Parks, museums and travelling exhibitions want a life-like meat-eating dinosaur that visitors meet at eye level. We need an animatronic theropod, 4 m long, that stands on its own two feet with no prop under belly or tail. It moves in seven ways: neck turn, head lift, jaw, eyelids, tail sway, forearms and breathing flanks. The hide must feel soft and look unbroken while it moves. The figure works outdoors, in rain and at up to 40 °C. A failed drive must be changed on site within a day.

It plugs into our existing control cabinet: 24 V DC, 20 A, seven motor channels and seven signal inputs, through a 19-pole round connector rated 5 A a pole. Outdoors, the site clamps the base down on M12 anchors.

We are a mid-sized attraction builder with metalworking, woodworking, composites, plastics, paint and electrical shops. Foundries, pressers, machinists, printers, textile makers and electronics houses are within reach.

| Target | Limit |
|---|---|
| Volume | 40 a year |
| Length | 4 m |
| Doorway to pass | 2.0 m high, 1.4 m wide |
| Mass | 150 kg |
| Neck, tail, head, forearms | ±15°, ±12°, ±10°, ±10° |
| Jaw; flanks; eyelids | 25°; 15 mm; shut fully |
| Hand force at snout, chin, hands or tail tip | 150 N; frame within 0.6 of yield, drives unharmed |
| Closing force anywhere in the mouth | 150 N, as for powered doors |
| Rated power | 280 W |
| Wind | show to 10 m/s; clamped, stands to 25 m/s |
| Tilt before tipping, unclamped | 10° |
| Duty | 4 h of motion a day, 300 days a year |
| Works cost, with tooling share | €15,000 |

---

**Long levers on two feet**

The length sets the loads. A 150 N pull at the end of the tail's core, 1.79 m behind the tail's axis, gives 268 N m. About 11 kg of tail adds some 65 N m. At the snout the same pull acts 0.93 m ahead of the neck's hub: 139 N m, plus about 72 N m of head and neck. Mild steel S235 at 0.6 of yield allows 141 MPa.

The base comes first. A plain steel plate, 1,300 x 720 x 8 mm, weighs 59 kg. A frame of 38 x 60 mm tube with one cross rail weighs about 20 kg, and the plate's extra 39 kg would take a 130 kg figure past its limit. I take the frame. With the centre of mass as high as 1.1 m, it tips at atan(0.36/1.1) = 18°. A wider base would help in wind, but 18° already clears the 10° asked for, and outdoors the clamps hold. The feet spread to 1.19 m over the claws, so the figure passes the 1.4 m doorway whole.

The legs are mitred 50.8 mm square tube with a 3 mm wall, welded to the base. Flanges with eight M12 bolts join them to the trunk, so the trunk can be welded and painted apart.

The trunk has two 38 mm rails, 180 mm apart in height, with a post at each end. That gives each vertical axis two bearing plates. One heavy rail could carry the bending, but would leave the second bearing of each axis on a bracket. The tail's bearing faces stand 155 mm apart. Even over the 96 mm between the housings, 333 N m gives 3.5 kN per bearing, against a static rating of about 6.5 kN. The tail's root tube, 38.1 mm square with a 2.5 mm wall, sees 333 N m / 3,780 mm³ = 88 MPa. The neck beam, 31.75 mm with a 2 mm wall, sees 211 N m / 2,120 mm³ = 100 MPa, and gets a gusset on each side at the hub.

**Seven motions without reversing**

At 17 swings a minute, the duty makes 1.2 million swings a year. A linear actuator on the tail would need only about 280 N, but would reverse 2.4 million times a year and need position feedback. A gearmotor straight on the joint fails too: it peaks at 15 N m, and the tail needs 32. So each motor turns one way and drives a crank, rod and lever. The crank's throw sets the stroke, and the leverage multiplies the torque. A park switch in the motor, or a Hall index in the eyelids' motor, is the only position sensor. The cost aim settles this against servo drives, and settles one family of 60 W worm and planetary gearmotors for the four big axes.

The tail asks about 11 N m to accelerate and 10 N m to stretch its hide at the end of the stroke. A 10 m/s side wind adds 60 Pa x 0.27 m³ x 0.7 = 11 N m. Its 30 mm crank and 115 mm lever give 37 N m rated and 56 at peak. The neck, with a 40 mm crank, asks about 22 N m and has 28 and 42.

The head weighs 16.5 N m on its pin, and a tension spring lifts with 185 N x 111 mm = 20.5 N m. In mid stroke, a 150 N pull on the steel snout rim then leaves 73 + 16.5 - 20.5 = 69 N m, against a peak of 70. The arms, 5 kg hanging about 0.3 m below and 0.1 m ahead of their shaft, need 8 N m at 12° plus acceleration, and have 47. The flanks ask about 22 N m and have 75. The jaw asks about 3 N m and has 8.8. The lids are light shells on 4 mm pins, with 0.29 N m.

More motors along the tail would make it supple, but the cabinet has seven channels and all are used. Two free hinges, centred by spring pairs and stopped at 10°, let the tip lag behind the root.

Worm gears hold the pose without brakes, but they cannot yield. A sideways 150 N at the tail tip would put some 70 N m on a 15 N m gearmotor. On neck, tail and jaw, the rod therefore drives a shoe clamped by disc springs between friction washers in an arc slot of the lever. Slip torque is 2 faces x friction 0.3 x spring force x lever. For the tail, that is 2 x 0.3 x 680 N x 0.115 m = 47 N m. The neck slips at 35 and the jaw at 14.5. All three lie below their drive's peak, so the crank can slide the shoe back on its next turn. Stops 1.5° past the stroke take the rest. The slotted levers are stainless steel 304, since their friction tracks must stay bare.

**A hide that stretches where the bones turn**

A laminated shell would be hard and could not breathe. Carving each skin costs the same labour forty times a year. I mould sections in self-skinning foam with colour and relief in the mould. Most skins split along the middle plane and open sideways, and the scales lean the way the mould opens. Eighteen bent-rod hoops carry the foam of skull, neck, trunk and the front of the tail.

Foam cannot run through a moving joint: at the full 20.4° of neck turn, the flank of the neck moves 181 mm x 0.355 = 64 mm. There the foam leaves an 80 mm gap, spanned by a 2.5 mm rubber sleeve with 240 mm free between its glued hems, so it stretches 27 %. The other four spine joints follow the same rule. Each flank is thinned to 15 mm over a 400 x 300 mm field, round a boss that the rib pushes. Teeth are foam as well, so that they cannot pierce a hand.

For the skeleton, forty sets a year pay for no press tools. Tubes are sawn, plates laser-cut, rods bent, and pins and the two upright shafts turned from C45. Eyes and lids are printed in nylon. Bearings, bushes, rod ends, springs and motors are bought.

**Wiring, building and getting back in**

The 19 poles divide into four for +24 V, one for 0 V, seven returns and seven park signals. At the 17.6 A peak, each supply pole carries 4.4 A. The cable runs inside the right rail and right leg to a junction box in the trunk, where every motor has a self-resetting fuse. Seven leads end in keyed plugs at the motors, with slack at each pivot. The main cable's 26 mm plug passes the 30 mm holes in flanges and hip beam, so the trunk can still come off.

The stand and frames are welded and painted first. Then come neck, head, tail and arm shaft, each with its bearings and drive, then the flanks' drive and the wiring. The bare figure runs before any foam goes on. Sleeves are drawn on over head and tail, and the mouth and arms follow. There is no hatch: a motor comes out through a slit in the nearest seam, which is glued again.

**Verdicts**

- Length: met, 4.00 m with the tail swung as it stands, 4.03 m straight.
- Doorway: met, about 1.79 m high and 1.19 m wide.
- Mass: met on an estimate of 130 kg; weigh the first figure.
- Motions: met. Neck ±20°, tail ±15°, head and forearms ±12°, jaw 30°, flanks about 18 mm, lids 55° to shut.
- Hide: soft foam and rubber, unbroken along the spine. No sleeve covers the open dents in the flanks where the arms swing, or the narrow gaps at cheeks and throat where the jaw's skin slides past the skull's. How these look in motion must be judged on the first figure; if they show, they need sleeves too.
- Hand force, frame: missed at two places. Beam sums pass for the main tubes of neck and tail, but a sideways pull on the tail tip puts about 9 kN on the first free hinge's stop, whose lever is only 19 mm. With the tail's weight, that gives about 150 MPa in the back of the hinge's fork, against 141. The forks must be bent from 7.94 mm plate instead of 6.35, with longer pins: even if stress fell only in step with thickness, 150 x 6.35/7.94 = 120 MPa would remain. At the right fingers' ends, 0.61 m from the weld at the shoulder, 150 N gives 91 N m / 602 mm³ = 151 MPa in the 19 mm arm core, even without the arm's weight. Both cores must become 22 mm tube with the same 4 mm wall: 91 N m / 874 mm³ = 104 MPa. The toe of the neck beam's mitre may also yield locally below 150 N and is to be tested; over 141 MPa there, the beam needs a thicker wall.
- Hand force, drives: missed. Forearms and head lift have no clutch. At the end of the right arm's steel core, 150 N puts about 17 N m on the arm motor, and lifting the snout's tip puts 18 on the lift motor; both peak at 15. Both levers need a slip clutch and stops like the tail's, set below their drive's peak; the room for them at skull and shoulder has still to be worked out.
- Mouth: missed in its corners. The jaw closes with 39 N at the chin and 14.5 N m / 0.106 m = 137 N at the web, but with about 200 N where the lips meet some 70 mm from the axis. They are soft foam there, and each clutch is set on a spring balance. The jaw's must be set to slip at 7 N m, still twice what the jaw asks, which leaves 7/0.07 = 100 N in the corners. A force gauge must confirm it there, since a finger nearer the axis is pinched harder.
- Power: met, 11.6 A x 24 V = 278 W.
- Wind: both limits are to be tested. At 25 m/s, about 1.8 m² of side lifts one rail with roughly 0.4 kN, which the clamps must hold.
- Tilt: met, 18°, and still about 16° with neck and tail both swung to one side.
- Duty, rain, heat and the one-day motor change: to be tested. The loops of the tail springs are the first place to look for fatigue.
- Volume: not shown. The processes suit 40 a year, but the hours that each figure takes in moulds and shops have still to be worked out; the foam moulds are the dear item.
- Cost: not costed. The €15,000 stays open until parts, labour and the moulds' share are added up, before release. One-way cranks, shared motors, stock sections and moulded skins serve it.

The model that follows still has the tight jaw clutch, the thin hinge forks, the weak arm cores and two drives that cannot slip. I hold back its release until all four are put right; the neck beam's wall waits on its test.

design.py (build123d, millimetres) builds the pieces and their assembly, and ends with product, the parts list, where each made piece names the folder of its shop programs. Part 1 of 4:

FILE: design.py
"""Animatronic theropod, 4 m: a welded steel skeleton with seven crank-driven motions, under moulded foam, with an elastic hide over the joints."""
import math
from bisect import bisect
from contextlib import contextmanager
from functools import cache
from itertools import accumulate

from build123d import *
from build123d.topology.shape_core import SkipClean


def sin(degrees):
    return math.sin(math.radians(degrees))


def cos(degrees):
    return math.cos(math.radians(degrees))


def tan(degrees):
    return math.tan(math.radians(degrees))


def polar(radius, degrees, about=(0, 0)):
    return (about[0] + radius * cos(degrees), about[1] + radius * sin(degrees))


def wrinkles(width, height, line, pitch, count):
    """A row of like ridges or furrows; pitch is a step in x and z."""
    return [(width, height, [(x + k * pitch[0], z + k * pitch[1]) for x, z in line]) for k in range(count)]


# ---------------------------------------------------------------- axes; pairs are x and z
NECK_X = -600
NECK_ROOT = (NECK_X, 1225)
NECK_LENGTH, NECK_SLOPE = 560, 35
HEAD_AXIS = polar(NECK_LENGTH, 180 - NECK_SLOPE, NECK_ROOT)
JAW_AXIS, JAW_SHUT = (-1250, 1595), 24
EYE = (-1320, 1730)
SHOULDER, ARM_SWING = (-462, 1135), 12
TAIL_X = 560
TAIL_SWUNG = 9.5  # the tail stands this far to the left of its middle
TAIL_HINGES = ((600, 1205), (1160, 1140))  # along the tail, and height
TAIL = Pos(TAIL_X, 0, 0) * Rot(0, 0, -TAIL_SWUNG)

# ---------------------------------------------------------------- sizes of the frame
HAND_FORCE = 150
BASE_LENGTH, BASE_WIDTH = 1300, 720
RAIL = (38.1, 60.325, 3)  # tubes: width, height, wall
LEG_TUBE = (50.8, 50.8, 3)
TRUNK_TUBE = (38.1, 38.1, 2.5)
NECK_TUBE = (31.75, 31.75, 2)
TAIL_TUBES = (TRUNK_TUBE, (25.4, 38.1, 2))  # root and middle
ARM_TUBE_D, ARM_TUBE_WALL, ELBOW_R = 19.05, 4, 60
LID_LINK_T, LID_LINK_BORE = 2.5, 4.1
THIN, PLATE, THICK, FLANGE_T, CRANK_T = 3.04, 4.76, 6.35, 7.94, 12.7  # stock plate
SOLE_Z = RAIL[1] + FLANGE_T
KEEL_Z, SPINE_Z = 1080, 1260
HIP_X = 150
HIP_Z = KEEL_Z + TRUNK_TUBE[1] / 2 - 2 * FLANGE_T  # where the leg posts end
LEG_LINES = {-1: [(365, SOLE_Z), (388, 440), (HIP_X, HIP_Z)], 1: [(-90, SOLE_Z), (-8, 410), (-78, 830), (HIP_X, HIP_Z)]}  # -1 is the left side, 1 the right
ELBOWS = {-1: (-462, 935), 1: (-482, 850)}
ARM_HUB_D, ARM_HUB_LENGTH = 31.75, 54
ROD_D, ROD_BEND_R = 9.525, 15
CAGE_RODS = {"Trunk": (ROD_D, ROD_BEND_R), "Neck": (ROD_D, ROD_BEND_R), "Skull": (7.938, 10), "Tail": (7.938, 10)}  # of hoops and stringers
JAW_SLOPE, JAW_LENGTH, JAW_RIM_Y = 31, 325, 16
JAW_PLANE = Plane((JAW_AXIS[0], 0, JAW_AXIS[1]), x_dir=(-cos(JAW_SLOPE), 0, -sin(JAW_SLOPE)), z_dir=(-sin(JAW_SLOPE), 0, cos(JAW_SLOPE)))
# Hoops, and the room in the foam that follows them: station, bottom, top, width.
TRUNK_HOOPS = [(-412, 966, 1413, 376), (-280, 936, 1424, 420), (-60, 882, 1434, 420), (50, 855, 1430, 388), (260, 826, 1400, 340), (410, 905, 1362, 322)]
NECK_HOOPS = [(-935, 1377, 1668, 168), (-858, 1336, 1612, 194), (-730, 1190, 1502, 248)]
SKULL_HOOPS = [(-1205, 1430, 1744, 136), (-1100, 1422, 1726, 152)]
TAIL_HOOPS = [(160, 1032, 1288, 198), (270, 1062, 1286, 172), (380, 1087, 1287, 150), (490, 1112, 1288, 135), (720, 1138, 1286, 112), (880, 1130, 1270, 100), (1040, 1108, 1236, 88)]
TRUNK_ROOM = [(-680, 1120, 1468, 264), (-600, 1048, 1433, 308), (-520, 998, 1415, 336), *TRUNK_HOOPS, (560, 975, 1318, 268), (625, 995, 1303, 246)]
NECK_ROOM = [(-990, 1391, 1696, 170), *NECK_HOOPS, (-590, 1045, 1431, 312)]
SKULL_ROOM = [(-1552, 1672, 1730, 49), (-1440, 1660, 1738, 49), (-1380, 1652, 1742, 49), (-1290, 1560, 1750, 118), (-1240, 1440, 1750, 128), *SKULL_HOOPS, (-1030, 1410, 1712, 158)]
TAIL_ROOM = [(-40, 968, 1325, 276), *TAIL_HOOPS, (1160, 1082, 1202, 86), (1260, 1064, 1182, 80), (1285, 1092, 1130, 16)]
TAIL_TIP_D, TAIL_TIP_WALL, TAIL_TIP_R = 25.4, 2, 110

TUBE_CORNER = 1.5  # corner radius of a tube, in walls
VENT_D = 4
SIDE = TRUNK_TUBE[0] / 2
POST_OFFSET = 80  # from a vertical axis to the post that carries its bearings
FRONT_POST_TOP, REAR_POST_TOP, POST_FOOT = 1345, 1285, 1055
HIP_BEAM_LENGTH = 480
FLANGE, FLANGE_BOLTS, CABLE_HOLE = 120, 84, 25
PLUG_HOLE = 30  # the multicore's plug passes through the leg flanges and the hip beam
FOOT_PLATE, GUSSET, NECK_GUSSET = (100, 70), (100, 34), (66, 96)
SHOULDER_BEAM_X, SHOULDER_WIDTH = -372, 240
ARM_SHAFT_D = 19.05
ARM_HUB_OUT, ARM_BOLT = 24, 12  # how far a hub stands past its core, and its bolt from that end, clear of the inner skin
HUB, HUB_BOLT_HOLE = 38.1, 8.2  # square bar
END_PLAY = 0.8
# Oval flange bearing units, ISO 3228: bore, bolt spacing, length, width, height of the housing, height over the inner ring.
BIG_BEARING, SMALL_BEARING = (25, 99, 130, 70, 30, 38.8), (20, 89.7, 112, 60.5, 29.5, 37.3)
ARM_BEARING = (ARM_SHAFT_D, *SMALL_BEARING[1:])
BEARING_FOOT, RING_SETBACK, RING_WALL = 13, 4.7, 4.5
# Vertical pivots: x, bearing, faces of the lower and the upper bearing, height of the cross bolt.
PIVOTS = {"neck": (NECK_X, BIG_BEARING, 1140, 1330, 1272), "tail": (TAIL_X, SMALL_BEARING, 1070, 1225, 1170)}
SKULL_Y = 25  # inner faces of the skull's side plates
BUSH_FLANGE = 3
BOSS_LENGTH = 2 * (SKULL_Y - BUSH_FLANGE) - END_PLAY
# Flanged sintered bushes, ISO 2795: bore, outside, length, flange.
BIG_BUSH, JAW_BUSH = (16, 22, 16, 28), (12, 18, 12, 24)
LINK_BUSH = (8, 12, 4)  # without a flange
BUSH_OVERSIZE = {22: 0.045, 18: 0.037, 12: 0.037}  # s7, twice the tolerance of the reamed seat
BUSH_CLOSURE = {16: 0.04, 12: 0.04, 8: 0.03}  # bores are bought this much over, E7; each bush is pressed in on a mandrel, which sizes its bore last, to H7
JAW_BOSS_D, JAW_COLLAR = 25.4, 7
SKULL_BARS = [(-1092, 1596), (-1243, 1650), (-1341, EYE[1])]
SNOUT_X, SNOUT_Z, SNOUT_ROOT_X = -1546, 1701, -1245
SKULL_KNEE = (-1220, 1716)  # where the struts of a side plate meet its brow
TAIL_ROOT_Z, TAIL_LAG = 1150, 10
CLEVIS_BACK, CLEVIS_GAP, CLEVIS_WIDTH, CLEVIS_BEND_R = 32, 2 * SKULL_Y, 44, 9
TAIL_TIP_LINE = [(TAIL_HINGES[1][0] + HUB / 2, 1137), (1245, 1137), (1500, 1024), (1790, 856)]
HEAD_SPRING, TAIL_SPRING = (3.2, 25), (3, 16)  # wire, outside
TAIL_SPRING_SPAN, TAIL_SPRING_AHEAD, TAIL_SPRING_YS = 93, 55, (42, 33.5)
SPRING_POST_D, SPRING_POST_BACK, HEAD_SPRING_Y = 12.7, 210, 45
GROOVE_DEPTH, GROOVE_WIDTH, GROOVE_END = 1, 4, 5
RIB_X, RIB_HINGE = -170, (110, 1360)
RIB_PAD, RIB_PAD_Z = (106, 66), 1180

# ---------------------------------------------------------------- drives
BIG_SHAFT_D, BIG_REACH, BIG_SPIGOT, BIG_SCREWS, KEY, KEY_TOP, KEY_ROOM = 12, 23.5, 33, 36, 4, 7.5, 0.3  # worm and planetary gear motor, with a DIN 6885 key
SUNK_HEAD = 11.2  # ISO 10642 M5
SMALL_SHAFT_D, SMALL_CASE, SMALL_SCREWS = 8, 34, [(x, y) for x in (-12, 28) for y in (-14, 14)]  # worm gear motor, size 5840
LID_SHAFT_D, LID_REACH, LID_SCREWS, LID_MOTOR_TURN = 4, 14.5, 17, 60  # spur gear motor, size 25
SHOULDER_SCREW, SMALL_SHOULDER_SCREW = (6, 8, 5, 9, 13, 3.1), (3, 4, 3, 4.5, 7, 1.8)  # DIN 923: thread, shoulder, its length, thread's length, head, its height
CRANK_PIN_SCREW = (*SMALL_SHOULDER_SCREW[:2], 2 * SMALL_SHOULDER_SCREW[2], *SMALL_SHOULDER_SCREW[3:])  # carries the links of both lids
SMALL_REACH = SKULL_Y + PLATE - THICK / 2 - SHOULDER_SCREW[2]
BALL_WIDTH, ROD_END_REACH, ROD_END_THREAD, SPACER = 14, 43, 18, 5  # rod ends, ISO 12240-4 series K, size 10
# Slip clutches of neck, tail and jaw: the rod drives a shoe, which disc springs clamp between two friction washers in an arc slot of the lever.
# Under too great a load the lever slides through the shoe until the link meets a stop; the crank's next turn slides it back to the middle.
OVERRUN = 1.5  # degrees from each end of a stroke to its stop
LINING_D, LINING_BORE, LINING_T, PRESSURE_WASHER_T = 38, 14.2, 1.5, 2.28
SLIP_TRACK, SLIP_SLOT = 40, 14.4  # widths
SHOE_BOSS, SHOE_FLATS, SHOE_FLANGE, SHOE_D, SHOE_ENTRY = 16, 38.1, 3, 14, 1.5  # its spigot enters the pressure washer this far
SHOE_SEAT = THICK  # from the seat of the rod's pin to the lever's face
SHOE_LENGTH = SHOE_SEAT + PLATE + LINING_T + SHOE_ENTRY
JAW_SHOE_LENGTH, JAW_SHOE_HOLE = 26, 10.5  # over its stud, and the depth of its thread
DISCS = 3  # in series in each clutch
# Disc springs, EN 16983: outside, bore, thickness, free height, height as set.
BIG_DISC, SMALL_DISC = (28, 10.2, 1, 1.9), (18, 6.2, 0.6, 1.2)
DISC_SPRINGS = {"Neck disc spring": (*BIG_DISC, 1.68), "Tail disc spring": (*BIG_DISC, 1.58), "Jaw disc spring": (*SMALL_DISC, 0.9)}
FORK_HORN = [(45, 27), (90, 12), (90, 0), (55, 0)]  # a horn as it lies on the post: from the axis, and out from the post's side
NECK_FORK_Z, TAIL_FORK_Z, JAW_HORN = 1186, 1136, (58, 18)


class Linkage:
    """A crank, a rod and a lever; one turn of the crank swings the lever out and back. Its plane lies on the lever's face, on the joint's axis, with x along the lever at mid swing.
    hand: the side on which the motor lies. drawn: the lever's angle from mid swing. fold: which way the crank stands."""

    def __init__(self, plane, crank, lever, rod, hand, drawn=0, fold=1):
        self.plane, self.crank, self.lever, self.rod, self.hand, self.drawn, self.fold = plane, crank, lever, rod, hand, drawn, fold
        self.stop = math.degrees(math.asin(crank / lever)) + OVERRUN
        motor, pin = (math.sqrt(lever ** 2 - crank ** 2), hand * rod), polar(lever, drawn)
        apart = math.dist(motor, pin)
        turn = math.degrees(math.atan2(pin[1] - motor[1], pin[0] - motor[0]) + fold * math.acos((crank ** 2 + apart ** 2 - rod ** 2) / (2 * crank * apart)))
        throw = polar(crank, turn, motor)
        self.at_motor = plane.location * Pos(motor)
        self.at_crank = self.at_motor * Rot(0, 0, turn)
        self.at_lever = plane.location * Rot(0, 0, drawn)
        self.at_rod = plane.location * Pos(throw) * Rot(0, 0, math.degrees(math.atan2(pin[1] - throw[1], pin[0] - throw[0])))
        self.at_pin = self.at_lever * Pos(lever, 0)

    def twin(self):
        """A second rod and lever on the same crank pin, half a turn round the motor."""
        plane = Plane(self.at_motor * Rot(0, 0, 180) * self.at_motor.inverse() * self.plane.location)
        throw = plane.to_local_coords(self.at_rod.position)
        drawn = math.atan2(throw.Y, throw.X) - self.hand * math.acos((self.lever ** 2 + throw.length ** 2 - self.rod ** 2) / (2 * self.lever * throw.length))
        return Linkage(plane, self.crank, self.lever, self.rod, self.hand, math.degrees(drawn), -self.fold)


def across(axis, y, degrees):
    """A linkage's plane at y on an axis that runs across the body; the lever points that many degrees above straight back."""
    return Plane((axis[0], y, axis[1]), x_dir=(cos(degrees), 0, sin(degrees)), z_dir=(0, 1, 0))


NECK_DRIVE = Linkage(Plane((NECK_X, 0, SPINE_Z - SIDE - BIG_REACH), x_dir=(0, -1, 0), z_dir=(0, 0, -1)), crank=40, lever=115, rod=240, hand=-1)
HEAD_DRIVE = Linkage(across(HEAD_AXIS, SKULL_Y + PLATE, 43.5), crank=25, lever=118, rod=280, hand=1)
JAW_DRIVE = Linkage(across(JAW_AXIS, -THICK / 2 - SHOULDER_SCREW[2], -25), crank=20, lever=76, rod=110, hand=-1, drawn=-9)
LID_THROW, LID_ARM, LID_ROD, LID_CRANK_X = 7, 14, 50, 34  # the motor lies between the eyes, and its crank this far behind them
EYE_Y = math.sqrt(LID_ROD ** 2 + LID_ARM ** 2 - LID_THROW ** 2)
LID_DRIVE = Linkage(Plane((EYE[0] + LID_CRANK_X, EYE_Y, EYE[1]), x_dir=(0, -math.sqrt(LID_ARM ** 2 - LID_THROW ** 2), LID_ROD), z_dir=(-1, 0, 0)), LID_THROW, LID_ARM, LID_ROD, hand=-1, drawn=-27.5)
LIDS = {1: (LID_DRIVE, SMALL_SHOULDER_SCREW[2]), -1: (LID_DRIVE.twin(), CRANK_PIN_SCREW[2])}  # each lid's linkage, and how far its lever stands off the crank
TAIL_DRIVE = Linkage(Plane((TAIL_X, 0, KEEL_Z + SIDE + BIG_REACH), x_dir=(0, -1, 0), z_dir=(0, 0, 1)), crank=30, lever=115, rod=240, hand=-1, drawn=-TAIL_SWUNG)
ARM_DRIVE = Linkage(across(SHOULDER, SIDE + BIG_REACH, -95), crank=20, lever=95, rod=240, hand=-1)
RIB_DRIVE = Linkage(Plane((RIB_X - SMALL_CASE / 2 - SMALL_REACH, -RIB_HINGE[0], RIB_HINGE[1]), x_dir=(0, 0, -1), z_dir=(-1, 0, 0)), crank=10, lever=190, rod=RIB_HINGE[0], hand=-1, drawn=-2.8)
FAR_RIB_DRIVE = Linkage(RIB_DRIVE.plane, RIB_DRIVE.crank, RIB_DRIVE.lever, RIB_DRIVE.rod, hand=-1, drawn=RIB_DRIVE.drawn, fold=-1)  # its crank stands opposite, on the shaft's other end
MOTOR_PLATE_WIDTH, MOTOR_SHELF = 70, 122

# ---------------------------------------------------------------- electrics
SOCKET_D, SOCKET_FLANGE, SOCKET_SCREWS = 22, 32, 24
BOX, BOX_WALL, BOX_X = (180, 110, 48), 3, 8
BOX_EARS, BOX_POST = 196, 7
BOX_EARS_AT = [(-BOX_EARS / 2, 28), (BOX_EARS / 2, 28)]
BOARD, BOARD_T, BOARD_HOLES, BOARD_Z = (150, 90), 1.6, (140, 80), 11
CHANNELS, CHANNEL_PITCH, GLAND_Z = 7, 20, 33
LEAD_D, MULTICORE_D = 6, 12
CABLE_BUSH_D, CABLE_BUSH_BORE, GROMMET_SLEEVE = 23.812, 19, 66
GLAND_FLATS, GLAND_NUT_T, GLAND_THREAD = {12: 15, 20: 24}, 3, 8
DRAIN_D, DRAIN_X = 10, 248  # at the lowest place in the belly
PLUG_Y, PLUG_PITCH, INLET_PLUG, INLET_PITCH, INLET_ROWS = 26, 3.96, (-67, -5.5), 3, 10  # on the board
MOTOR_CONNECTOR, INLET_CONNECTOR = (15.8, 8.5, 10.9, 24), (7.4, 33.7, 9.9, 25)  # along x, along y, height of the header, height over the plug's hood
LEAD_PLUG, MULTICORE_PLUG = (12, 9, 14.5, 38), (23, 9, 26, 58)  # round plugs M12 (IEC 61076-2-101) and M23: thread, its length, outside, length
INLET_COLLAR = 4
CABLE_BEND, TIE_WIDTH, TIE_T = 4, 4.8, 1.2  # a bend's radius in cable diameters

# ---------------------------------------------------------------- sizes of the skin
WAIST_Z = 1050  # the back, the belly and the legs meet at this level
LEG_LEAN = 7.5
ARM_Y = 265
FULLNESS = 2.2  # of a section: 2 is an ellipse
# Rows across the body: x, underside, top, half width, height of the widest line, fullness above it.
SNOUT_ROWS = [(-1602, 1662, 1690, 8, 1675, 2.2), (-1593, 1632, 1716, 29, 1670, 2.4), (-1575, 1605, 1741, 45, 1668, 2.6), (-1548, 1585, 1756, 55, 1665, 2.8),
              (-1485, 1545, 1761, 65, 1660, 3), (-1420, 1490, 1761, 73, 1645, 3), (-1360, 1432, 1764, 86, 1625, 3.2)]
CHIN_ROWS = [(-1582, 1425, 1449, 7, 1438, 2.2), (-1574, 1404, 1474, 24, 1442, 2.2), (-1557, 1393, 1500, 37, 1448, 2.2), (-1530, 1388, 1530, 46, 1455, 2.2),
             (-1485, 1393, 1585, 56, 1475, 2.4), (-1420, 1405, 1665, 70, 1525, 2.7), (-1360, 1410, 1735, 86, 1575, 3)]
CRANIUM_ROWS = [(-1300, 1410, 1769, 101, 1600, 3.3), (-1250, 1403, 1770, 109, 1600, 3.3), (-1190, 1395, 1768, 113, 1595, 3), (-1125, 1392, 1762, 111, 1572, 2.6),
                (-1060, 1375, 1751, 111, 1560, 2.3), (-1020, 1376, 1741, 111, 1562, 2.2), (-975, 1362, 1725, 115, 1543, 2.2)]
BODY_ROWS = [(-905, 1325, 1688, 122, 1505, 2.2), (-825, 1268, 1622, 137, 1445, 2.2), (-765, 1195, 1566, 151, 1385, 2.2), (-710, 1112, 1526, 165, 1325, 2.2),
             (-650, 1045, 1493, 181, 1270, 2.2), (-600, 1005, 1475, 194, 1240, 2.2), (-520, 952, 1460, 212, 1200, 2.2), (-400, 915, 1462, 238, 1175, 2.2),
             (-260, 884, 1475, 264, 1160, 2.2), (-110, 846, 1485, 270, 1150, 2.2), (50, 803, 1481, 252, 1140, 2.2), (200, 765, 1463, 228, 1130, 2.2),
             (310, 785, 1436, 212, 1130, 2.2), (430, 872, 1400, 192, 1140, 2.2), (560, 938, 1354, 168, 1148, 2.2)]
TAIL_ROWS = [(660, 972, 1329, 147, 1152, 2.2), (780, 1012, 1321, 127, 1165, 2.2), (930, 1052, 1320, 109, 1185, 2.2), (1100, 1094, 1319, 95, 1205, 2.2),
             (1280, 1110, 1313, 84, 1212, 2.2), (1480, 1096, 1290, 75, 1193, 2.2), (1680, 1062, 1232, 64, 1147, 2.2), (1880, 1012, 1172, 54, 1092, 2.2),
             (2080, 934, 1078, 43, 1006, 2.2), (2250, 850, 956, 31, 903, 2.2), (2350, 800, 874, 22, 837, 2.2), (2390, 790, 836, 14, 813, 2.2), (2398, 798, 816, 6, 807, 2.2)]
# Rows along a limb: x and z of the middle, tilt of the section, half depth, half thickness.
LEFT_LEG_ROWS = [(208, 1050, 0, 164, 114), (232, 970, 0, 142, 103), (262, 890, 0, 116, 91), (284, 810, 0, 106, 86), (306, 730, 0, 110, 84), (320, 655, 0, 96, 74), (340, 580, 0, 73, 62),
                 (368, 505, 0, 59, 55), (391, 440, 0, 70, 60), (392, 375, 0, 68, 58), (381, 300, 0, 68, 60), (368, 220, 0, 76, 68), (356, 140, 0, 84, 76), (352, 95, 0, 86, 77), (352, SOLE_Z, 0, 81, 72)]
RIGHT_LEG_ROWS = [(62, 1050, 0, 190, 114), (2, 970, 0, 168, 103), (-52, 890, 0, 134, 91), (-78, 810, 0, 108, 86), (-66, 730, 0, 104, 82), (-58, 655, 0, 94, 74), (-44, 580, 0, 76, 62),
                  (-24, 505, 0, 65, 55), (-8, 440, 0, 76, 60), (-8, 375, 0, 83, 60), (-34, 300, 0, 88, 60), (-74, 220, 0, 88, 62), (-94, 140, 0, 80, 64), (-100, 95, 0, 76, 63), (-100, SOLE_Z, 0, 70, 58)]
LEFT_ARM_ROWS = [(-462, 1212, 0, 12, 7), (-462, 1198, 0, 44, 24), (-462, 1165, 0, 70, 42), (-464, 1110, 0, 75, 54), (-468, 1050, 4, 70, 58), (-462, 985, 2, 64, 56), (-460, 930, -20, 68, 56),
                 (-498, 875, -40, 60, 52), (-555, 828, -46, 50, 46), (-607, 783, -42, 38, 40), (-628, 758, -38, 37, 37)]
RIGHT_ARM_ROWS = [(-462, 1212, 0, 12, 7), (-462, 1198, 0, 44, 24), (-462, 1165, 0, 70, 42), (-464, 1100, 0, 75, 54), (-466, 1020, 0, 70, 58), (-466, 940, -4, 63, 56), (-480, 865, -24, 66, 56),
                  (-535, 802, -44, 58, 52), (-595, 762, -48, 49, 47), (-650, 724, -44, 39, 40), (-676, 700, -38, 37, 37)]
# The thighs swell out of the flanks: z, front, rear, distance of the thigh's middle from the spine, half thickness.
LEFT_HAUNCH = [(900, 120, 372, 40, 60), (990, 72, 373, 215, 106), (1050, 44, 372, 212, 114), (1130, 30, 374, 202, 120), (1230, 40, 372, 182, 116), (1320, 55, 365, 140, 100), (1400, 80, 340, 65, 75), (1470, 110, 300, -90, 40)]
RIGHT_HAUNCH = [(900, -170, 110, 40, 60), (990, -158, 192, 215, 106), (1050, -128, 252, 212, 114), (1130, -75, 315, 202, 120), (1230, -10, 355, 182, 116), *LEFT_HAUNCH[5:]]
HAUNCH_BLEND = 26
# Ridges and furrows: half width, height, and the line that they follow in the side view.
SKULL_RELIEF = [(40, 13, [(-1326, 1742), (-1304, 1744)]),  # orbit
                (18, 18, [(-1358, 1728), (-1342, 1745), (-1320, 1752), (-1294, 1751), (-1266, 1738)]),  # brow arch
                (12, 6, [(-1356, 1718), (-1338, 1707), (-1312, 1705), (-1284, 1718)]),  # lower rim of the eye
                (10, -5, [(-1378, 1720), (-1353, 1696), (-1312, 1690), (-1274, 1704)]),  # furrow under the eye
                (34, 9, [(-1511, 1697), (-1462, 1692)]),  # swelling on the snout
                (11, -6, [(-1404, 1667), (-1481, 1663), (-1531, 1672), (-1545, 1697), (-1521, 1720), (-1476, 1728), (-1433, 1713), (-1403, 1679)]),  # furrow round it
                (13, 5, [(-1560, 1726), (-1535, 1738), (-1490, 1743), (-1427, 1738), (-1385, 1730)]),  # nasal ridge
                (11, -7, [(-1578, 1706), (-1566, 1716)]),  # nostril
                (18, 6, [(-1410, 1710), (-1378, 1680), (-1327, 1669), (-1270, 1676), (-1202, 1666)]),  # cheekbone
                (9, 3, [(-1590, 1678), (-1545, 1657), (-1500, 1651), (-1400, 1651), (-1340, 1647)]),  # upper lip
                (24, -8, [(-1250, 1705), (-1226, 1697)]),  # temple
                (12, -13, [(-1196, 1695), (-1195, 1686)]),  # ear
                (7, -2.5, [(-1440, 1680), (-1486, 1677), (-1520, 1684), (-1526, 1698), (-1508, 1711), (-1474, 1713), (-1448, 1702), (-1436, 1684)]),  # ring on the swelling
                *wrinkles(7, -2, [(-1412, 1722), (-1390, 1700), (-1382, 1668)], (16, -3), 2),  # wrinkles behind it
                *wrinkles(7, -2.5, [(-1338, 1656), (-1342, 1676)], (17, 2), 5)]  # scutes on the cheekbone
CHEEK_RELIEF = [(85, 10, [(-1330, 1530), (-1235, 1580)]),  # jaw muscle
                (16, -7, [(-1168, 1711), (-1145, 1659), (-1146, 1593), (-1170, 1530), (-1227, 1489), (-1301, 1458), (-1377, 1432)]),  # fold behind and under the jaw
                (13, -7, [(-1133, 1698), (-1111, 1646), (-1113, 1582), (-1130, 1535)]),  # second fold
                (12, -5, [(-1100, 1684), (-1079, 1630), (-1075, 1576)]),  # third fold
                (14, 3, [(-1570, 1442), (-1520, 1452), (-1462, 1476), (-1425, 1508), (-1395, 1548)]),  # lower lip
                *wrinkles(8, -2, [(-1296, 1590), (-1283, 1550), (-1285, 1510)], (24, 8), 5),  # wrinkles of the cheek
                *wrinkles(8, -2, [(-1222, 1470), (-1222, 1435), (-1217, 1400)], (27, 3), 6)]  # wrinkles of the throat
NECK_WRINKLES = wrinkles(14, 1.5, [(-1035, 1455), (-1035, 1410), (-1035, 1365)], (30, -13), 7)
BODY_RELIEF = [(45, -6, [(-1000, 1485), (-860, 1385), (-748, 1255), (-660, 1160)]),  # furrow beside the windpipe
               (150, 20, [(-400, 1340), (-445, 1230)]),  # shoulder blade
               (150, 33, [(-450, 1205), (-450, 1195)]),  # shoulder
               (90, 8, [(-340, 1075), (-218, 1075), (-80, 1065)]),  # edge of the ribs
               (70, -8, [(-340, 985), (-200, 975), (20, 945)])]  # tuck of the belly
BELLY_CREASES = wrinkles(18, -3.5, [(-330, 962), (-150, 938), (90, 892)], (25, -32), 2)
SHANK_WRINKLES = wrinkles(13, -2, [(-250, 480), (500, 480)], (0, 34), 8)
LEG_RELIEF = {-1: [(22, -5, [(362, 640), (388, 520), (414, 450)]), (16, -4, [(372, 350), (352, 230)])], 1: [(22, -5, [(-18, 640), (2, 520), (20, 450)]), (16, -4, [(-30, 350), (-82, 230)])]}  # tendons
UPPER_LIP = [(-1615, 1683), (-1574, 1661), (-1514, 1645), (-1420, 1645), (-1350, 1639), (-1305, 1652), (-1268, 1659), (-1215, 1653), (-1160, 1639)]
LOWER_LIP = [(-1600, 1438), (-1557, 1451), (-1493, 1466), (-1458, 1485), (-1425, 1515), (-1394, 1553), (-1355, 1570), (-1319, 1603), (-1283, 1630), (-1245, 1640), (-1157, 1632)]
LIP_R, CHEEK_R, CHEEK_Y = 80, 100, 84
THROAT_R, THROAT_WALL, THROAT_LAP, THROAT_GAP = 183, 18, 39, 2  # the throat laps this many degrees into the jaw
THROAT_FOLD = 6  # degrees of a fold behind the jaw, which shuts as the mouth opens wide
EYE_SLIT, EYE_CORNER_Y, PUPIL = (54, 27), 70, (15, 5)  # the corners of the slit are blind, with their floor at that y
EYE_R, EYE_FLATS, EYE_STEM, EYE_FOOT, EYE_SCREW = 25, 44, 8, 3.5, (-23, -19)
LID_T, LID_GAP, ORBIT_R = 1.8, 0.7, 29.5
LID_ARC, EYE_BED = (27, 100), (-150, -34)  # degrees above the line of sight: the open lid, and the bed on which the skin is glued under the eye
LID_PIN, LID_EAR_D, LID_PLAY = (4, 55), 16, 0.3
GUM_T = 7
PALATE_PLAN = [(-1594, 0), (-1584, 25), (-1550, 46), (-1485, 59), (-1420, 66), (-1362, 75)]  # x, half width
LINING_PLAN = [(-1576, 0), (-1568, 19), (-1535, 38), (-1485, 49), (-1420, 62), (-1335, 72)]
WEB_R, WEB_T, WEB_TOP = 106, 10, 1664  # the web at the corners of the mouth
TONGUE_ROWS = [(-1514, 1514, 5, 4), (-1506, 1514, 17, 12), (-1485, 1513, 26, 17), (-1455, 1509, 29, 17), (-1420, 1516, 30, 16), (-1395, 1528, 26, 10)]  # x, z, half width, half thickness
TONGUE_ROOT = -1436
TEETH = {"Long tooth": (14, 33), "Tooth": (13, 29), "Short tooth": (11, 22)}  # across, high
TOOTH_ROOT = 5
UPPER_TEETH = [(-1581, 8, "Tooth"), (-1565, 31, "Tooth"), (-1542, 40, "Long tooth"), (-1520, 45, "Long tooth"), (-1498, 48, "Tooth"), (-1475, 51, "Long tooth"),
               (-1453, 55, "Tooth"), (-1429, 57, "Tooth"), (-1411, 59, "Short tooth")]  # x, y to each side
LOWER_TEETH = [(-1566, 8, "Short tooth"), (-1553, 20, "Tooth"), (-1527, 28, "Tooth"), (-1505, 32, "Tooth"), (-1485, 36, "Tooth"), (-1464, 43, "Tooth"), (-1444, 47, "Short tooth"), (-1428, 52, "Short tooth")]
TOES = {-1: [((222, -228), -30), ((170, -388), 15), ((224, -505), 47)], 1: [((-209, 346), -10), ((-257, 442), 8), ((-150, 520), 52)]}  # where each ends, and its splay outward
TOE_HALF_WIDTH, TOE_HALF_HEIGHT, TOE_Z, INSTEP = 43, 57, SOLE_Z + 36, 22
SCUTE_PITCH, SCUTE_DEPTH, SCUTES = 28, 3.5, 4
TOE_CLAW_ROWS = [(0, 0, 38, 51), (30, -1, 37, 47), (58, -7, 32, 39), (84, -17, 22, 26), (104, -30, 5, 5)]  # along, height, half width, half height
WRIST_R, HAND_ROLL = 37, 25
FINGERS = [((140, 56), 14), ((132, 6), 2), ((96, -70), -32)]  # where each ends in the palm's plane, and its splay
FINGER_R, FINGER_SCUTES, FINGER_SCUTE_HEIGHT = 23, 5, 2
CLAW_R, CLAW_CURL_R, CLAW_CURL = 21, 72, 62
PEG_D, PEG_LENGTH, PEG_HOLE_DEPTH = 12, 20, 22
DEWCLAWS = {-1: (356, 268), 1: (-46, 305)}
DEWCLAW_Y, DEWCLAW_ROOT_D = 40, 44
SHOULDER_R, SHOULDER_GAP = 77, 1.5
SHOULDER_SEAL, SHOULDER_SEAL_Y = (40, 7), 190  # outside and width
# At each joint of the spine the foam leaves a gap wider than the joint's stroke, and a sleeve of the elastic hide spans it, fast by a hem at each end.
# x of its front edge, of the two ends of the gap, and of its rear edge. The hide is in sections with flush, sealed seams
SLEEVES = {"Nape sleeve": (-1060, -1035, -980, -830), "Neck sleeve": (-830, -690, -610, -550), "Tail root sleeve": (420, 555, 630, 675),
           "Tail middle sleeve": (1090, 1139, 1165, 1214), "Tail tip sleeve": (1644, 1694, 1714, 1764)}
SLEEVE_T, HEM, COLLAR_TAPER = 2.5, 20, 3  # beyond a hem the foam falls away from the sleeve by that many degrees
FLANK, FLANK_Z, FLANK_T, FLANK_BOSS = (400, 300), 1218, 15, (212, 72)  # the thin field of each flank that breathes, and the boss in it that the rib pushes
SCALE_HEIGHT, SCALE_LEAN = 0.25, 0.32  # of a scale's width


# ---------------------------------------------------------------- sculpting
def fair(stations, rows):
    """The row at any station, on curves through the given rows that never overshoot them."""
    steps = [b - a for a, b in zip(stations, stations[1:])]
    rates = [[(v - u) / h for u, v in zip(a, b)] for a, b, h in zip(rows, rows[1:], steps)]
    slopes = [rates[0], *([2 * p * q / (p + q) if p * q > 0 else 0 for p, q in zip(a, b)] for a, b in zip(rates, rates[1:])), rates[-1]]

    def row(s):
        k = min(max(bisect(stations, s) - 1, 0), len(steps) - 1)
        h = steps[k]
        t = min(max((s - stations[k]) / h, 0), 1)
        return [(1 + 2 * t) * (1 - t) ** 2 * a + t * (1 - t) ** 2 * h * p + t * t * (3 - 2 * t) * b + t * t * (t - 1) * h * q for a, b, p, q in zip(rows[k], rows[k + 1], slopes[k], slopes[k + 1])]
    return row


def spaced(rows, step, between=None):
    """Rows at even steps; for the body, only those between two values of x."""
    stations = [0, *accumulate(math.dist(a[:2], b[:2]) + abs(a[3] - b[3]) / 2 for a, b in zip(rows, rows[1:]))]
    row, ends = fair(stations, rows), [0, stations[-1]]
    for k, x in enumerate(between or ()):
        low, high = 0, stations[-1]
        for _ in range(50):
            ends[k] = (low + high) / 2
            low, high = (ends[k], high) if row(ends[k])[0] < x else (low, ends[k])
    count = max(round(abs(ends[1] - ends[0]) / step), 1)
    return [row(ends[0] + (ends[1] - ends[0]) * k / count) for k in range(count + 1)]


def half_oval(above, below, half, full_above, full_below, count):
    """Evenly spaced points on half a section, each with its outward direction: up, out, and the two parts of that direction."""
    fine = []
    for k in range(241):
        c, s = math.cos(k * math.pi / 240), abs(math.sin(k * math.pi / 240))
        size, n = (above, full_above) if c > 0 else (below, full_below)
        r = (abs(c) ** n + s ** n) ** (-1 / n)
        fine.append((size * c * r, half * s * r, math.copysign(abs(c * r) ** (n - 1), c) / size, (s * r) ** (n - 1) / half))
    run = [0, *accumulate(math.dist(a[:2], b[:2]) for a, b in zip(fine, fine[1:]))]
    points = []
    for k in range(count + 1):
        i = min(bisect(run, run[-1] * k / count), 240) - 1
        t = (run[-1] * k / count - run[i]) / (run[i + 1] - run[i])
        up, out, a, b = (u + (v - u) * t for u, v in zip(fine[i], fine[i + 1]))
        points.append((up, out, a / math.hypot(a, b), b / math.hypot(a, b)))
    return points


@cache
def smoothed(line):
    """A line with its corners rounded off, as stretches, each with the share of the full height at its two ends."""
    long = len(line) > 2
    for _ in range(3 * long):
        line = (line[0], *((a[0] + (b[0] - a[0]) * t, a[1] + (b[1] - a[1]) * t) for a, b in zip(line, line[1:]) for t in (0.25, 0.75)), line[-1])
    run = [0, *accumulate(math.dist(a, b) for a, b in zip(line, line[1:]))]
    share = [1 - 0.75 * long * abs(2 * s / run[-1] - 1) ** 3 for s in run]
    return list(zip(line, line[1:], share, share[1:]))


def crossing(relief, x, reach=0):
    """The stretches of the ridges and furrows that reach a section."""
    return [(width, height, near) for width, height, line in relief if (near := [s for s in smoothed(tuple(line)) if min(s[0][0], s[1][0]) - width - reach < x < max(s[0][0], s[1][0]) + width + reach])]


def raised(stretches, x, z):
    """How far the ridges and furrows lift the skin at a place in the side view."""
    lift = 0
    for width, height, near in stretches:
        most = 0
        for (ax, az), (bx, bz), first, last in near:
            t = min(max(((x - ax) * (bx - ax) + (z - az) * (bz - az)) / ((bx - ax) ** 2 + (bz - az) ** 2), 0), 1)
            most = max(most, (first + (last - first) * t) * (1 - ((x - ax - t * (bx - ax)) ** 2 + (z - az - t * (bz - az)) ** 2) / width ** 2) ** 3)
        lift += height * most
    return lift


def swing(x):
    """y of the body's middle: the tail's turn to the left is spread over the sleeve at its root."""
    front, *_, rear = SLEEVES["Tail root sleeve"]
    return -(max(x, rear) - TAIL_X) * tan(TAIL_SWUNG) * min(max((x - front) / (rear - front), 0), 1)


def body_sections(rows, between, side, step, count, relief=(), haunch=None, inset=0):
    """Half sections of head, neck, trunk or tail, from the top line round to the underside. side: -1 left, 1 right."""
    thigh = haunch and fair([r[0] for r in haunch], haunch)
    sections = []
    for x, low, top, half, mid, full in spaced(rows, step, between):
        points, stretches = [], crossing(relief, x)
        for up, out, nz, ny in half_oval(top - mid - inset, mid - low - inset, half - inset, full, FULLNESS, count):
            lift = raised(stretches, x, mid + up) * min(1, 2.2 * out / half) ** 2 * (3 - 2 * min(1, 2.2 * out / half))
            y, z = out + ny * lift, mid + up + nz * lift
            if thigh and out > 1:
                _, front, rear, base, thick = thigh(z)
                q = abs(2 * x - front - rear) / (rear - front)
                swell = base + thick * (math.sqrt(1 - q * q) if q < 0.94 else (1 - 0.94 * q) / math.sqrt(1 - 0.94 ** 2))
                y = max(y, swell) + HAUNCH_BLEND / 3 * max(1 - abs(y - swell) / (2 * HAUNCH_BLEND), 0) ** 3
            points.append((x, side * y + swing(x), z))
        sections.append(points)
    return sections


def leg_y(z):
    """How far a leg's middle plane stands from the spine at a height."""
    return (BASE_WIDTH - RAIL[0]) / 2 - (z - SOLE_Z) * tan(LEG_LEAN)


def limb_sections(rows, middle, side, step, count, relief=()):
    """Half sections of a leg or arm, from its front line round to its rear line. middle gives y of the middle plane at a height."""
    sections = []
    for x, z, tilt, depth, thick in spaced(rows, step):
        points, stretches = [], crossing(relief, x, depth)
        for along, out, _, ny in half_oval(depth, depth, thick, 2, 2, count):
            px, pz = x - along * cos(tilt), z - along * sin(tilt)
            points.append((px, middle(pz) + side * (out + ny * raised(stretches, px, pz)), pz))
        sections.append(points)
    return sections


def half_loft(sections, within=0.3):
    """The solid between a row of half sections and their middle plane, and its curved face."""
    return half_solid(Face.make_surface_from_array_of_points(sections, tol=within, min_deg=3, max_deg=3), sections)


def half_solid(skin, sections):
    middle = len(sections[0]) // 2
    first, last, top, under = (skin.edges().sort_by_distance(p)[0] for p in (sections[0][middle], sections[-1][middle], sections[len(sections) // 2][0], sections[len(sections) // 2][-1]))
    start, end = (Edge.make_line(e @ 0, e @ 1) for e in (first, last))
    return Solid(Shell([skin, Face(Wire([first, start])), Face(Wire([last, end])), Face(Wire([top, start, under, end]))])), skin


def one_scale(skin, corners, side):
    """A pointed scale that rises toward its tip and leans the way that the mould opens: its outline on the skin and its three facets. None where the skin is too curved for it."""
    def on_skin(shares):
        return skin.position_at(*[sum(share * c[n] for share, c in zip(shares, corners)) for n in (0, 1)])

    def seam(i, along, square):
        """Where the plane of facet i meets the skin, that far along its edge."""
        def at(bow):
            shares = [(1 - along) * (1 - bow), along * (1 - bow), bow]
            return on_skin(shares[-i:] + shares[:-i])
        tried = [(bow, (at(bow) - tip).dot(square)) for bow in (0.1, 0)]
        for _ in range(5):
            (a, off_a), (b, off_b) = tried[-2:]
            bow = b - off_b * (b - a) / (off_b - off_a)
            if not (-0.85 < bow < 0.3 if i == 0 else -0.25 < bow < 0.2):
                return None
            point = at(bow)
            tried.append((bow, (point - tip).dot(square)))
            if abs(tried[-1][1]) < 0.002:
                return point - square * tried[-1][1] if i or bow > -0.085 else None
    foot = [skin.position_at(*c) for c in corners]
    width, out, pull = (foot[1] - foot[0]).length, skin.normal_at(*corners[2]), Vector(0, side, 0)
    tip, lean = on_skin((0.1, 0.1, 0.8)), pull - out * pull.dot(out)
    height = SCALE_HEIGHT * width * min(1, 0.42 + 0.8 * pull.dot(out)) + abs((tip - (foot[0] + foot[1]) / 2).dot(out)) / 3
    tip += out * height + lean * min(height / max(pull.dot(out), 0.1), SCALE_LEAN * width)
    outline, facets = [], []
    for i, j in ((0, 1), (1, 2), (2, 0)):
        square = (foot[j] - foot[i]).cross(tip - foot[i]).normalized()
        between = [seam(i, along, square) for along in (0.1, 0.3, 0.5, 0.7, 0.9)]
        if any(p is None for p in between):
            return None
        edge = Edge.make_spline([foot[i], *between, foot[j]])
        if min((edge % end).cross((tip - foot[n]).normalized()).dot(square) for end, n in ((0, i), (1, j))) < sin(2):
            return None
        outline.append(edge)
        facets.append(Face(Wire([edge, Edge.make_line(foot[j], tip), Edge.make_line(tip, foot[i])])))
    return Wire(outline), facets


def scale_pattern(skin, side, columns, around, covered, droop=(), patch=4):
    """Staggered scales wherever covered(x, z, share of the girth) holds; past each share in droop they point one row further down. Gives the patches, and x of the lines between them."""
    skin = skin if skin.normal_at(0.5, 0.5).Y * side > 0 else -skin
    patches = [[] for _ in range(0, columns, patch)]
    for column in range(columns):
        u0, u1 = (column + 0.09) / columns, (column + 0.98) / columns
        for row in range(around - 1):
            v = (row + 0.6 + column % 2 / 2) / around
            corners = [(u0, v - 0.47 / around), (u0, v + 0.47 / around), (u1, v + bisect(droop, v) / around)]
            short = [(u + (u1 - u) * 0.4, w + (corners[2][1] - w) * 0.25) for u, w in corners]
            if all(covered(p.X, p.Z, v) for p in (skin.position_at(*c) for c in corners)) and (made := one_scale(skin, corners, side) or one_scale(skin, short, side)):
                patches[column // patch].append(made)
    return patches, [skin.position_at(c / columns, 0.5).X for c in range(patch, columns, patch)]


def with_scales(part, pattern):
    """Raises a pattern of scales on the skin of a part."""
    if not pattern:
        return part
    patches, lines = pattern
    with SkipClean():
        faces = list((part.shell().cut(*[Face.make_rect(4000, 4000, Plane.YZ.offset(x)) for x in lines]) if lines else part).faces())
    facets = []
    for patch in filter(None, patches):
        spot = patch[0][0].vertices()[0].center()
        bare = next(f for f in faces if f.geom_type == GeomType.BSPLINE and f.is_inside(spot, 0.01))
        faces.remove(bare)
        facets += [bare.make_holes([outline for outline, _ in patch]), *(f for _, three in patch for f in three)]
    return Solid(Shell(faces + facets))


def side_plane(y=0):
    """The side view at y: a sketch on it has x and z, and extrudes toward the left."""
    return Plane.XZ.offset(-y)


def sideways(sketch, y0, y1):
    """A side-view sketch drawn out from y0 to y1."""
    with BuildPart() as prism:
        with BuildSketch(side_plane(y0)):
            add(sketch)
        extrude(amount=abs(y1 - y0), dir=(0, y1 - y0, 0))
    return prism.part


def peg(start, way, diameter, length):
    return Solid.make_cylinder(diameter / 2, length, Plane(start, z_dir=way))


def room(stations, swung=False):
    """The hollow that the hoops leave in the foam."""
    with BuildPart() as hollow:
        for x, low, top, width in stations:
            with BuildSketch(Plane.YZ.offset(x)), Locations((swung * swing(x), (low + top) / 2)):
                SlotOverall(top - low, width, rotation=90)
        loft(ruled=True)
    return hollow.part


SPINE_ROWS = SNOUT_ROWS + CRANIUM_ROWS + BODY_ROWS + TAIL_ROWS


def under_skin(start, end, inset):
    """The body between two values of x, all round, inset(x) below its surface."""
    count = max(round(abs(end - start) / 20), 3)
    stations = sorted(start + (end - start) * k / count for k in range(count + 1))
    return all_round(*([body_sections(SPINE_ROWS, (x, x), side, 1, 24, BODY_RELIEF, inset=inset(x))[0] for x in stations] for side in (-1, 1)))


@cache
def collar(start, end, seam):
    """The foam that lies under a sleeve, whose hem is glued on beside the seam."""
    return under_skin(start, end, lambda x: SLEEVE_T + max(abs(x - seam) - HEM, 0) * tan(COLLAR_TAPER))


def between_sleeves(ahead, behind):
    """The ends in x of the skin that shows between two sleeves, and its collars; None at the snout and at the tip of the tail."""
    runs = [SLEEVES[name][part] for name, part in ((ahead, slice(3, 1, -1)), (behind, slice(2))) if name]
    return (runs[0][0] if ahead else SPINE_ROWS[0][0], runs[-1][0] if behind else SPINE_ROWS[-1][0]), [collar(seam, gap, seam) for seam, gap in runs]


def moulding(outside, rooms, scales=None):
    """A section of skin: its outer shape, less the rooms inside, with its scales."""
    with BuildPart() as section:
        add(outside)
        for hollow in rooms:
            add(hollow, mode=Mode.SUBTRACT)
    return with_scales(section.part, scales)


def other_hand(part):
    with BuildPart() as twin:
        add(part.mirror(Plane.XZ), clean=False)
    return twin.part

# ---------------------------------------------------------------- skin of the head
def throat(radius, half_width, start, end):
    """A slice of the flattened ball about the jaw's axis, between two angles forward of straight down."""
    with BuildPart() as ball:
        with BuildSketch(Plane((JAW_AXIS[0], 0, JAW_AXIS[1]), x_dir=(-sin(start), 0, -cos(start)), z_dir=(cos(start), 0, -sin(start)))):
            Ellipse(radius, half_width)
            with Locations((CHEEK_R / 2, 0)):
                Rectangle(radius, 2 * radius, align=(Align.MIN, Align.CENTER), mode=Mode.INTERSECT)
        revolve(axis=Axis((JAW_AXIS[0], 0, JAW_AXIS[1]), (0, 1, 0)), revolution_arc=end - start)
    return ball.part


def under_lip(lip, cheek_r=0):
    """In the side view: what lies under a lip, ahead of the jaw's axis or within the cheek."""
    with BuildSketch() as region:
        with Locations(JAW_AXIS):
            Rectangle(500, 600, align=(Align.MAX, Align.CENTER))
            if cheek_r:
                Circle(cheek_r)
        with BuildLine():
            FilletPolyline(lip, radius=LIP_R)
            Polyline(lip[-1], (lip[-1][0] + 50, lip[-1][1]), (lip[-1][0] + 50, 1350), (lip[0][0], 1350), lip[0])
        make_face(mode=Mode.INTERSECT)
    return region.sketch


def orbit_rooms():
    """The left eye's socket, and the slots for the ears and the lever of its lid."""
    with BuildPart() as socket:
        with BuildSketch(Plane((EYE[0], -EYE_Y, EYE[1]), x_dir=(0, 0, -1), z_dir=(-1, 0, 0))):
            with BuildLine():
                Polyline((0, ORBIT_R), (0, -EYE_Y - 10), (ORBIT_R, -EYE_Y - 10), (ORBIT_R, 0))
                CenterArc((0, 0), ORBIT_R, 0, 90)
            make_face()
        revolve(axis=Axis((EYE[0], 0, EYE[1]), (0, 1, 0)))
    with BuildSketch() as slots, Locations(EYE):
        RectangleRounded(LID_PIN[1] + 8, LID_EAR_D + 4, 3)
        with Locations((LID_CRANK_X - 5, 0)):
            RectangleRounded(18, 2 * LID_ARM + 14, 3)
    return [socket.part, sideways(slots.sketch, 10, -EYE_Y - LID_EAR_D / 2 - 3)]


@cache
def skull_form():
    with BuildSketch() as slit:
        with BuildLine():
            front, rear = (EYE[0] - EYE_SLIT[0] * 0.42, EYE[1] - 1), (EYE[0] + EYE_SLIT[0] * 0.58, EYE[1] - 4)
            ThreePointArc(front, (EYE[0], EYE[1] + EYE_SLIT[1] / 2), rear)
            ThreePointArc(front, (EYE[0], EYE[1] - EYE_SLIT[1] / 2), rear)
        make_face()
        fillet(slit.vertices(), 3)
    ends, collars = between_sleeves(None, "Nape sleeve")
    with BuildPart() as outside:
        add(half_loft(body_sections(SPINE_ROWS, ends, -1, 5, 84, SKULL_RELIEF + CHEEK_RELIEF), 0.6)[0])
        add(sideways(under_lip(UPPER_LIP), 10, -200), mode=Mode.SUBTRACT)
        add(sideways(under_lip(UPPER_LIP, CHEEK_R + 1), -CHEEK_Y, -200), mode=Mode.SUBTRACT)
        add(sideways(slit.sketch, -EYE_CORNER_Y, -200), mode=Mode.SUBTRACT)
        add([throat(THROAT_R, CHEEK_Y, 0, THROAT_LAP), *collars])
        split(bisect_by=side_plane())
    with BuildSketch() as web, Locations(JAW_AXIS):
        Circle(WEB_R + 2)
        Rectangle(WEB_R + 5, WEB_R + 5, align=(Align.MAX, Align.MIN), mode=Mode.INTERSECT)
        Rectangle(WEB_R / 2, WEB_TOP - JAW_AXIS[1] + 3, rotation=-JAW_SHUT - 1, align=(Align.MAX, Align.MIN))  # the sides of the web swing back into this as the mouth shuts
    with BuildSketch() as crown, Locations((-1282, 1712)):
        RectangleRounded(190, 68, 20)
    return outside.part, [room(SKULL_ROOM), throat(THROAT_R - THROAT_WALL, CHEEK_Y - THROAT_WALL, -12, THROAT_LAP + 2), *orbit_rooms(),
                          sideways(web.sketch, 10, -LINING_PLAN[-1][1] - 3), sideways(crown.sketch, 10, -48),
                          peg((SKULL_HOOPS[1][0] + 20, 0, SKULL_HOOPS[1][1] + 20), (0, 0, -1), DRAIN_D, 80)]


@cache
def make_skull_skin_left():
    return moulding(*skull_form())


def make_skull_skin_right():
    return other_hand(make_skull_skin_left())


@cache
def jaw_form():
    with BuildSketch() as fold, Locations(JAW_AXIS):
        Polygon((0, 0), polar(2 * THROAT_R, -90 - THROAT_FOLD), polar(2 * THROAT_R, -80), align=None)
        Circle(CHEEK_R, mode=Mode.SUBTRACT)
    with BuildSketch() as outline:
        add(under_lip(LOWER_LIP, CHEEK_R))
        add(fold.sketch, mode=Mode.SUBTRACT)
    with BuildPart() as outside:
        add(half_loft(body_sections(CHIN_ROWS + CRANIUM_ROWS, (CHIN_ROWS[0][0], JAW_AXIS[0] + CHEEK_R + 10), -1, 5.5, 56, CHEEK_RELIEF), 0.5)[0])
        add(sideways(outline.sketch, 10, -200), mode=Mode.INTERSECT)
    with BuildSketch() as hinge_room, Locations(JAW_AXIS):
        Circle(CHEEK_R * 0.62)
        with Locations((-1, 0)):
            Rectangle(CHEEK_R + 10, 420, align=(Align.MIN, Align.CENTER))
    with BuildPart() as rim_room:
        with BuildSketch(JAW_PLANE):
            Rectangle(JAW_LENGTH + ROD_D / 2, 2 * JAW_RIM_Y + ROD_D, align=(Align.MIN, Align.CENTER))
        extrude(amount=ROD_D / 2, both=True)
    with BuildSketch() as blade_room, Locations(JAW_AXIS):
        Polygon((0, -20), (JAW_LENGTH, -7), (JAW_LENGTH, 7), (0, 20), rotation=180 + JAW_SLOPE, align=None)
    return outside.part, [sideways(hinge_room.sketch, 10, -CHEEK_Y - 1), throat(THROAT_R + THROAT_GAP, CHEEK_Y + THROAT_GAP, -2, THROAT_LAP + THROAT_FOLD),
                          rim_room.part, sideways(blade_room.sketch, 10, -THICK / 2)]


@cache
def make_jaw_skin_left():
    return moulding(*jaw_form())


def make_jaw_skin_right():
    return other_hand(make_jaw_skin_left())


def tooth_places(teeth, lip, way):
    """Each tooth's name and place: it stands on the gum, up (way 1) or down (-1), square to the run of its jaw."""
    line, lean = bend_line(lip, LIP_R), {1: -14, -1: 176}[way]
    height = fair(*zip(*[(p.X, (p.Y,)) for p in line.positions([k / 100 for k in range(101)])]))
    return [(name, Pos(x, side * y, height(x)[0] + way * GUM_T) * Rot(0, lean, 0)) for x, y, name in teeth for side in (-1, 1)]


def tooth(across, high):
    with BuildPart() as fang:
        with BuildSketch(Plane.XZ):
            with BuildLine():
                Polyline((0.7, high), (0, high), (0, -TOOTH_ROOT), (across / 2, -TOOTH_ROOT), (across / 2, 0))
                TangentArc((across / 2, 0), (0.7, high), tangent=(-0.05, 1))
            make_face()
        revolve(axis=Axis.Z)
    return fang.part


def make_long_tooth():
    return tooth(*TEETH["Long tooth"])


def make_tooth():
    return tooth(*TEETH["Tooth"])


def make_short_tooth():
    return tooth(*TEETH["Short tooth"])


def gum_profile(lip, way):
    """In the side view: the gum that lies on a lip."""
    with BuildSketch() as band:
        with BuildLine():
            seat, face = FilletPolyline(lip, radius=LIP_R), FilletPolyline([(x, z + way * GUM_T) for x, z in lip], radius=LIP_R)
            Line(seat @ 0, face @ 0)
            Line(seat @ 1, face @ 1)
        make_face()
    return band.sketch


def gum_plan(plan):
    with BuildPart() as column:
        with BuildSketch(Plane.XY.offset(1400)):
            with BuildLine():
                edge = Spline([(x, -y) for x, y in plan[:0:-1]] + plan)
                Line(edge @ 0, edge @ 1)
            make_face()
        extrude(amount=320, dir=(0, 0, 1))
    return column.part


def gum(lip, way, plan, teeth):
    sockets = [place * peg((0, 0, -TOOTH_ROOT), (0, 0, 1), TEETH[name][0], 3 * TOOTH_ROOT) for name, place in tooth_places(teeth, lip, way)]
    with BuildPart() as lining:
        add(sideways(gum_profile(lip, way), 100, -100))
        add(gum_plan(plan), mode=Mode.INTERSECT)
        add(sockets, mode=Mode.SUBTRACT)
    return lining.part


def make_palate():
    return gum(UPPER_LIP, -1, PALATE_PLAN, UPPER_TEETH)


def make_mouth_floor():
    return gum(LOWER_LIP, 1, LINING_PLAN, LOWER_TEETH)


def on_mouth_floor():
    """All that lies under the top of the mouth's floor."""
    return sideways(under_lip([(x, z + GUM_T) for x, z in LOWER_LIP]), 100, -100)


def web_drum(inset):
    with BuildPart() as drum:
        with BuildSketch(side_plane()), Locations(JAW_AXIS):
            Circle(WEB_R - inset)
            with Locations((inset - 2, 0)):
                Rectangle(WEB_R + 20, 2 * (WEB_TOP - JAW_AXIS[1] + inset), align=(Align.MAX, Align.CENTER), mode=Mode.INTERSECT)
        extrude(amount=LINING_PLAN[-1][1] + 1 - inset, both=True)
    return drum.part


def make_mouth_web():
    with BuildPart() as web:
        add(web_drum(0))
        add(web_drum(WEB_T), mode=Mode.SUBTRACT)
        add(sideways(under_lip(LOWER_LIP), 100, -100), mode=Mode.SUBTRACT)
        add(on_mouth_floor().split(Plane.YZ.offset(LINING_PLAN[-1][0]), Keep.BOTTOM), mode=Mode.SUBTRACT)
    return web.part


def make_tongue():
    with BuildPart() as tongue:
        for x, z, half_width, half_thickness in TONGUE_ROWS:
            with BuildSketch(Plane.YZ.offset(x)), Locations((0, z)):
                Ellipse(half_width, half_thickness)
        loft()
        add(on_mouth_floor(), mode=Mode.SUBTRACT)
        split(bisect_by=Plane.YZ.offset(TONGUE_ROOT), keep=Keep.BOTTOM)
    return tongue.part


# ---------------------------------------------------------------- skin of neck, trunk and tail
def on_nape(x, z, share):
    return share < 0.66 + (x - NECK_X) / 2400


def on_tail(x, z, share):
    return share < 0.62 and x < TAIL_ROWS[-1][0] - 130


# Of each sleeve's scales: columns, rows round half the girth, where they grow, and from where they droop.
SLEEVE_SCALES = dict(zip(SLEEVES, ((7, 27, on_nape, (0.42,)), (9, 29, on_nape, (0.42,)), (6, 26, on_tail, ()), (3, 16, on_tail, ()), (3, 12, on_tail, ()))))


@cache
def sleeve_form(name):
    """The left and the right half of a sleeve's outside, each with its scales, and the room inside it."""
    (front, *_, rear), scales = SLEEVES[name], SLEEVE_SCALES[name]
    left, right = (body_sections(SPINE_ROWS, (front, rear), side, 7.5 if name == "Nape sleeve" else 15, 32, BODY_RELIEF + NECK_WRINKLES) for side in (-1, 1))
    slant = (swing(rear) - swing(front)) / (rear - front)
    across_middle = Matrix([[1, 0, 0, 0], [2 * slant, -1, 0, 2 * (swing(front) - slant * front)], [0, 0, 1, 0], [0, 0, 0, 1]])
    halves = {-1: half_loft(left, 0.2)}
    halves[1] = half_solid(halves[-1][1].transform_geometry(across_middle), right)
    return [(half, scale_pattern(skin, side, *scales, patch=scales[0])) for side, (half, skin) in halves.items()], under_skin(front - 2, rear + 2, lambda x: SLEEVE_T)


def sleeve(name):
    halves, hollow = sleeve_form(name)
    return moulding([half for half, _ in halves], [hollow], ([patch for _, (patches, _) in halves for patch in patches], []))


def make_nape_sleeve():
    return sleeve("Nape sleeve")


def make_neck_sleeve():
    return sleeve("Neck sleeve")


def make_tail_root_sleeve():
    return sleeve("Tail root sleeve")


def make_tail_middle_sleeve():
    return sleeve("Tail middle sleeve")


def make_tail_tip_sleeve():
    return sleeve("Tail tip sleeve")


@cache
def neck_form():
    """The neck's foam lies wholly under its two sleeves."""
    with BuildPart() as outside:
        add(collar(SLEEVES["Nape sleeve"][2], *SLEEVES["Neck sleeve"][1::-1]))
        split(bisect_by=side_plane())
    return outside.part, [room(NECK_ROOM)]


@cache
def make_neck_skin_left():
    return moulding(*neck_form())


def make_neck_skin_right():
    return other_hand(make_neck_skin_left())


@cache
def shoulder_room(side):
    """The dent in the flank in which the upper arm swings."""
    rows = [(x, z + SHOULDER_GAP, tilt, depth + SHOULDER_GAP + max(SHOULDER[1] - z, 0) * sin(ARM_SWING), thick + SHOULDER_GAP) for x, z, tilt, depth, thick in ARM_ROWS[side][:6]]
    return all_round(*(limb_sections(rows, lambda z: side * ARM_Y, face, 10, 12) for face in (-side, side)))


def flank_room(side):
    """Thins a flank from inside, round the boss that its rib pushes."""
    with BuildSketch() as field:
        with Locations((RIB_X, FLANK_Z)):
            RectangleRounded(*FLANK, 70)
        with Locations((RIB_X, RIB_PAD_Z)):
            RectangleRounded(*FLANK_BOSS, 28, mode=Mode.SUBTRACT)
    with BuildPart() as hollow:
        add(under_skin(RIB_X - FLANK[0] / 2 - 10, RIB_X + FLANK[0] / 2 + 10, lambda x: FLANK_T))
        add(sideways(field.sketch, -side * 10, side * 400), mode=Mode.INTERSECT)
    return hollow.part


@cache
def back_form(side):
    ends, collars = between_sleeves("Neck sleeve", "Tail root sleeve")
    half, skin = half_loft(body_sections(SPINE_ROWS, ends, side, 15, 52, BODY_RELIEF, {-1: LEFT_HAUNCH, 1: RIGHT_HAUNCH}[side]), 0.8)
    with BuildPart() as outside:
        add([half, *collars])
        with Locations((0, side * 250, WAIST_Z + 250)):
            Box(1500, 500, 500, mode=Mode.INTERSECT)
        add(shoulder_room(side), mode=Mode.SUBTRACT)
    with BuildSketch() as hip, Locations((HIP_X, WAIST_Z + 40)):
        RectangleRounded(150, 130, 15)
    with BuildSketch() as cable_way, Locations((HIP_X, WAIST_Z + 120)):
        SlotOverall(120, 60, rotation=90)

    def covered(x, z, share):
        return z > WAIST_Z + 6 and share < 0.64 - max(x - 330, 0) / 1500 and math.hypot(x - SHOULDER[0], max(z - SHOULDER[1], 0)) > SHOULDER_R + 8
    return (outside.part, [room(TRUNK_ROOM, True), sideways(hip.sketch, -side * 10, side * (leg_y(HIP_Z) + 66)), peg((SHOULDER[0], 0, SHOULDER[1]), (0, side, 0), SHOULDER_SEAL[0], ARM_Y),
                           sideways(cable_way.sketch, -side * 10, side * (leg_y(HIP_Z) + 15)), flank_room(side)],
            scale_pattern(skin, side, 23, 38, covered, droop=(0.2,)))


def make_back_skin_left():
    return moulding(*back_form(-1))


def make_back_skin_right():
    return moulding(*back_form(1))


@cache
def belly_form(side):
    ends, collars = between_sleeves("Neck sleeve", "Tail root sleeve")
    with BuildPart() as outside:
        add([half_loft(body_sections(SPINE_ROWS, ends, side, 25, 72, BODY_RELIEF[3:] + BELLY_CREASES), 0.5)[0], *collars])
        with Locations((0, side * 250, WAIST_Z - 250)):
            Box(1500, 500, 500, mode=Mode.INTERSECT)
        add(shoulder_room(side), mode=Mode.SUBTRACT)
        add(whole_leg(side, THIGH), mode=Mode.SUBTRACT)
    return outside.part, [room(TRUNK_ROOM, True), peg((DRAIN_X, 0, WAIST_Z - 100), (0, 0, -1), DRAIN_D, 190)]


def make_belly_skin_left():
    return moulding(*belly_form(-1))


def make_belly_skin_right():
    return moulding(*belly_form(1))


@cache
def tail_form(link, side):
    ends, collars = between_sleeves(*[*SLEEVES, None][link + 2:link + 4])
    half, skin = half_loft(body_sections(SPINE_ROWS, ends, side, (30, 30, 10)[link], 20))
    with BuildPart() as outside:
        add(collars)
        split(bisect_by=Plane(TAIL * side_plane().location), keep=Keep.TOP if side < 0 else Keep.BOTTOM)
        add(half)
    rooms = [TAIL * room(TAIL_ROOM)]
    if link == 2:
        station, low = TAIL_ROOM[-2][:2]
        rooms += [TAIL * Rot(90, 0, 0) * bent(TAIL_TIP_LINE, TAIL_TIP_R, TAIL_TIP_D), TAIL * peg((station - 2, 0, low + 15), (0, 0, -1), DRAIN_D, 70)]
    return outside.part, rooms, scale_pattern(skin, side, (10, 11, 18)[link], (20, 14, 10)[link], on_tail, patch=(5, 11, 18)[link])


def make_tail_root_skin_left():
    return moulding(*tail_form(0, -1))
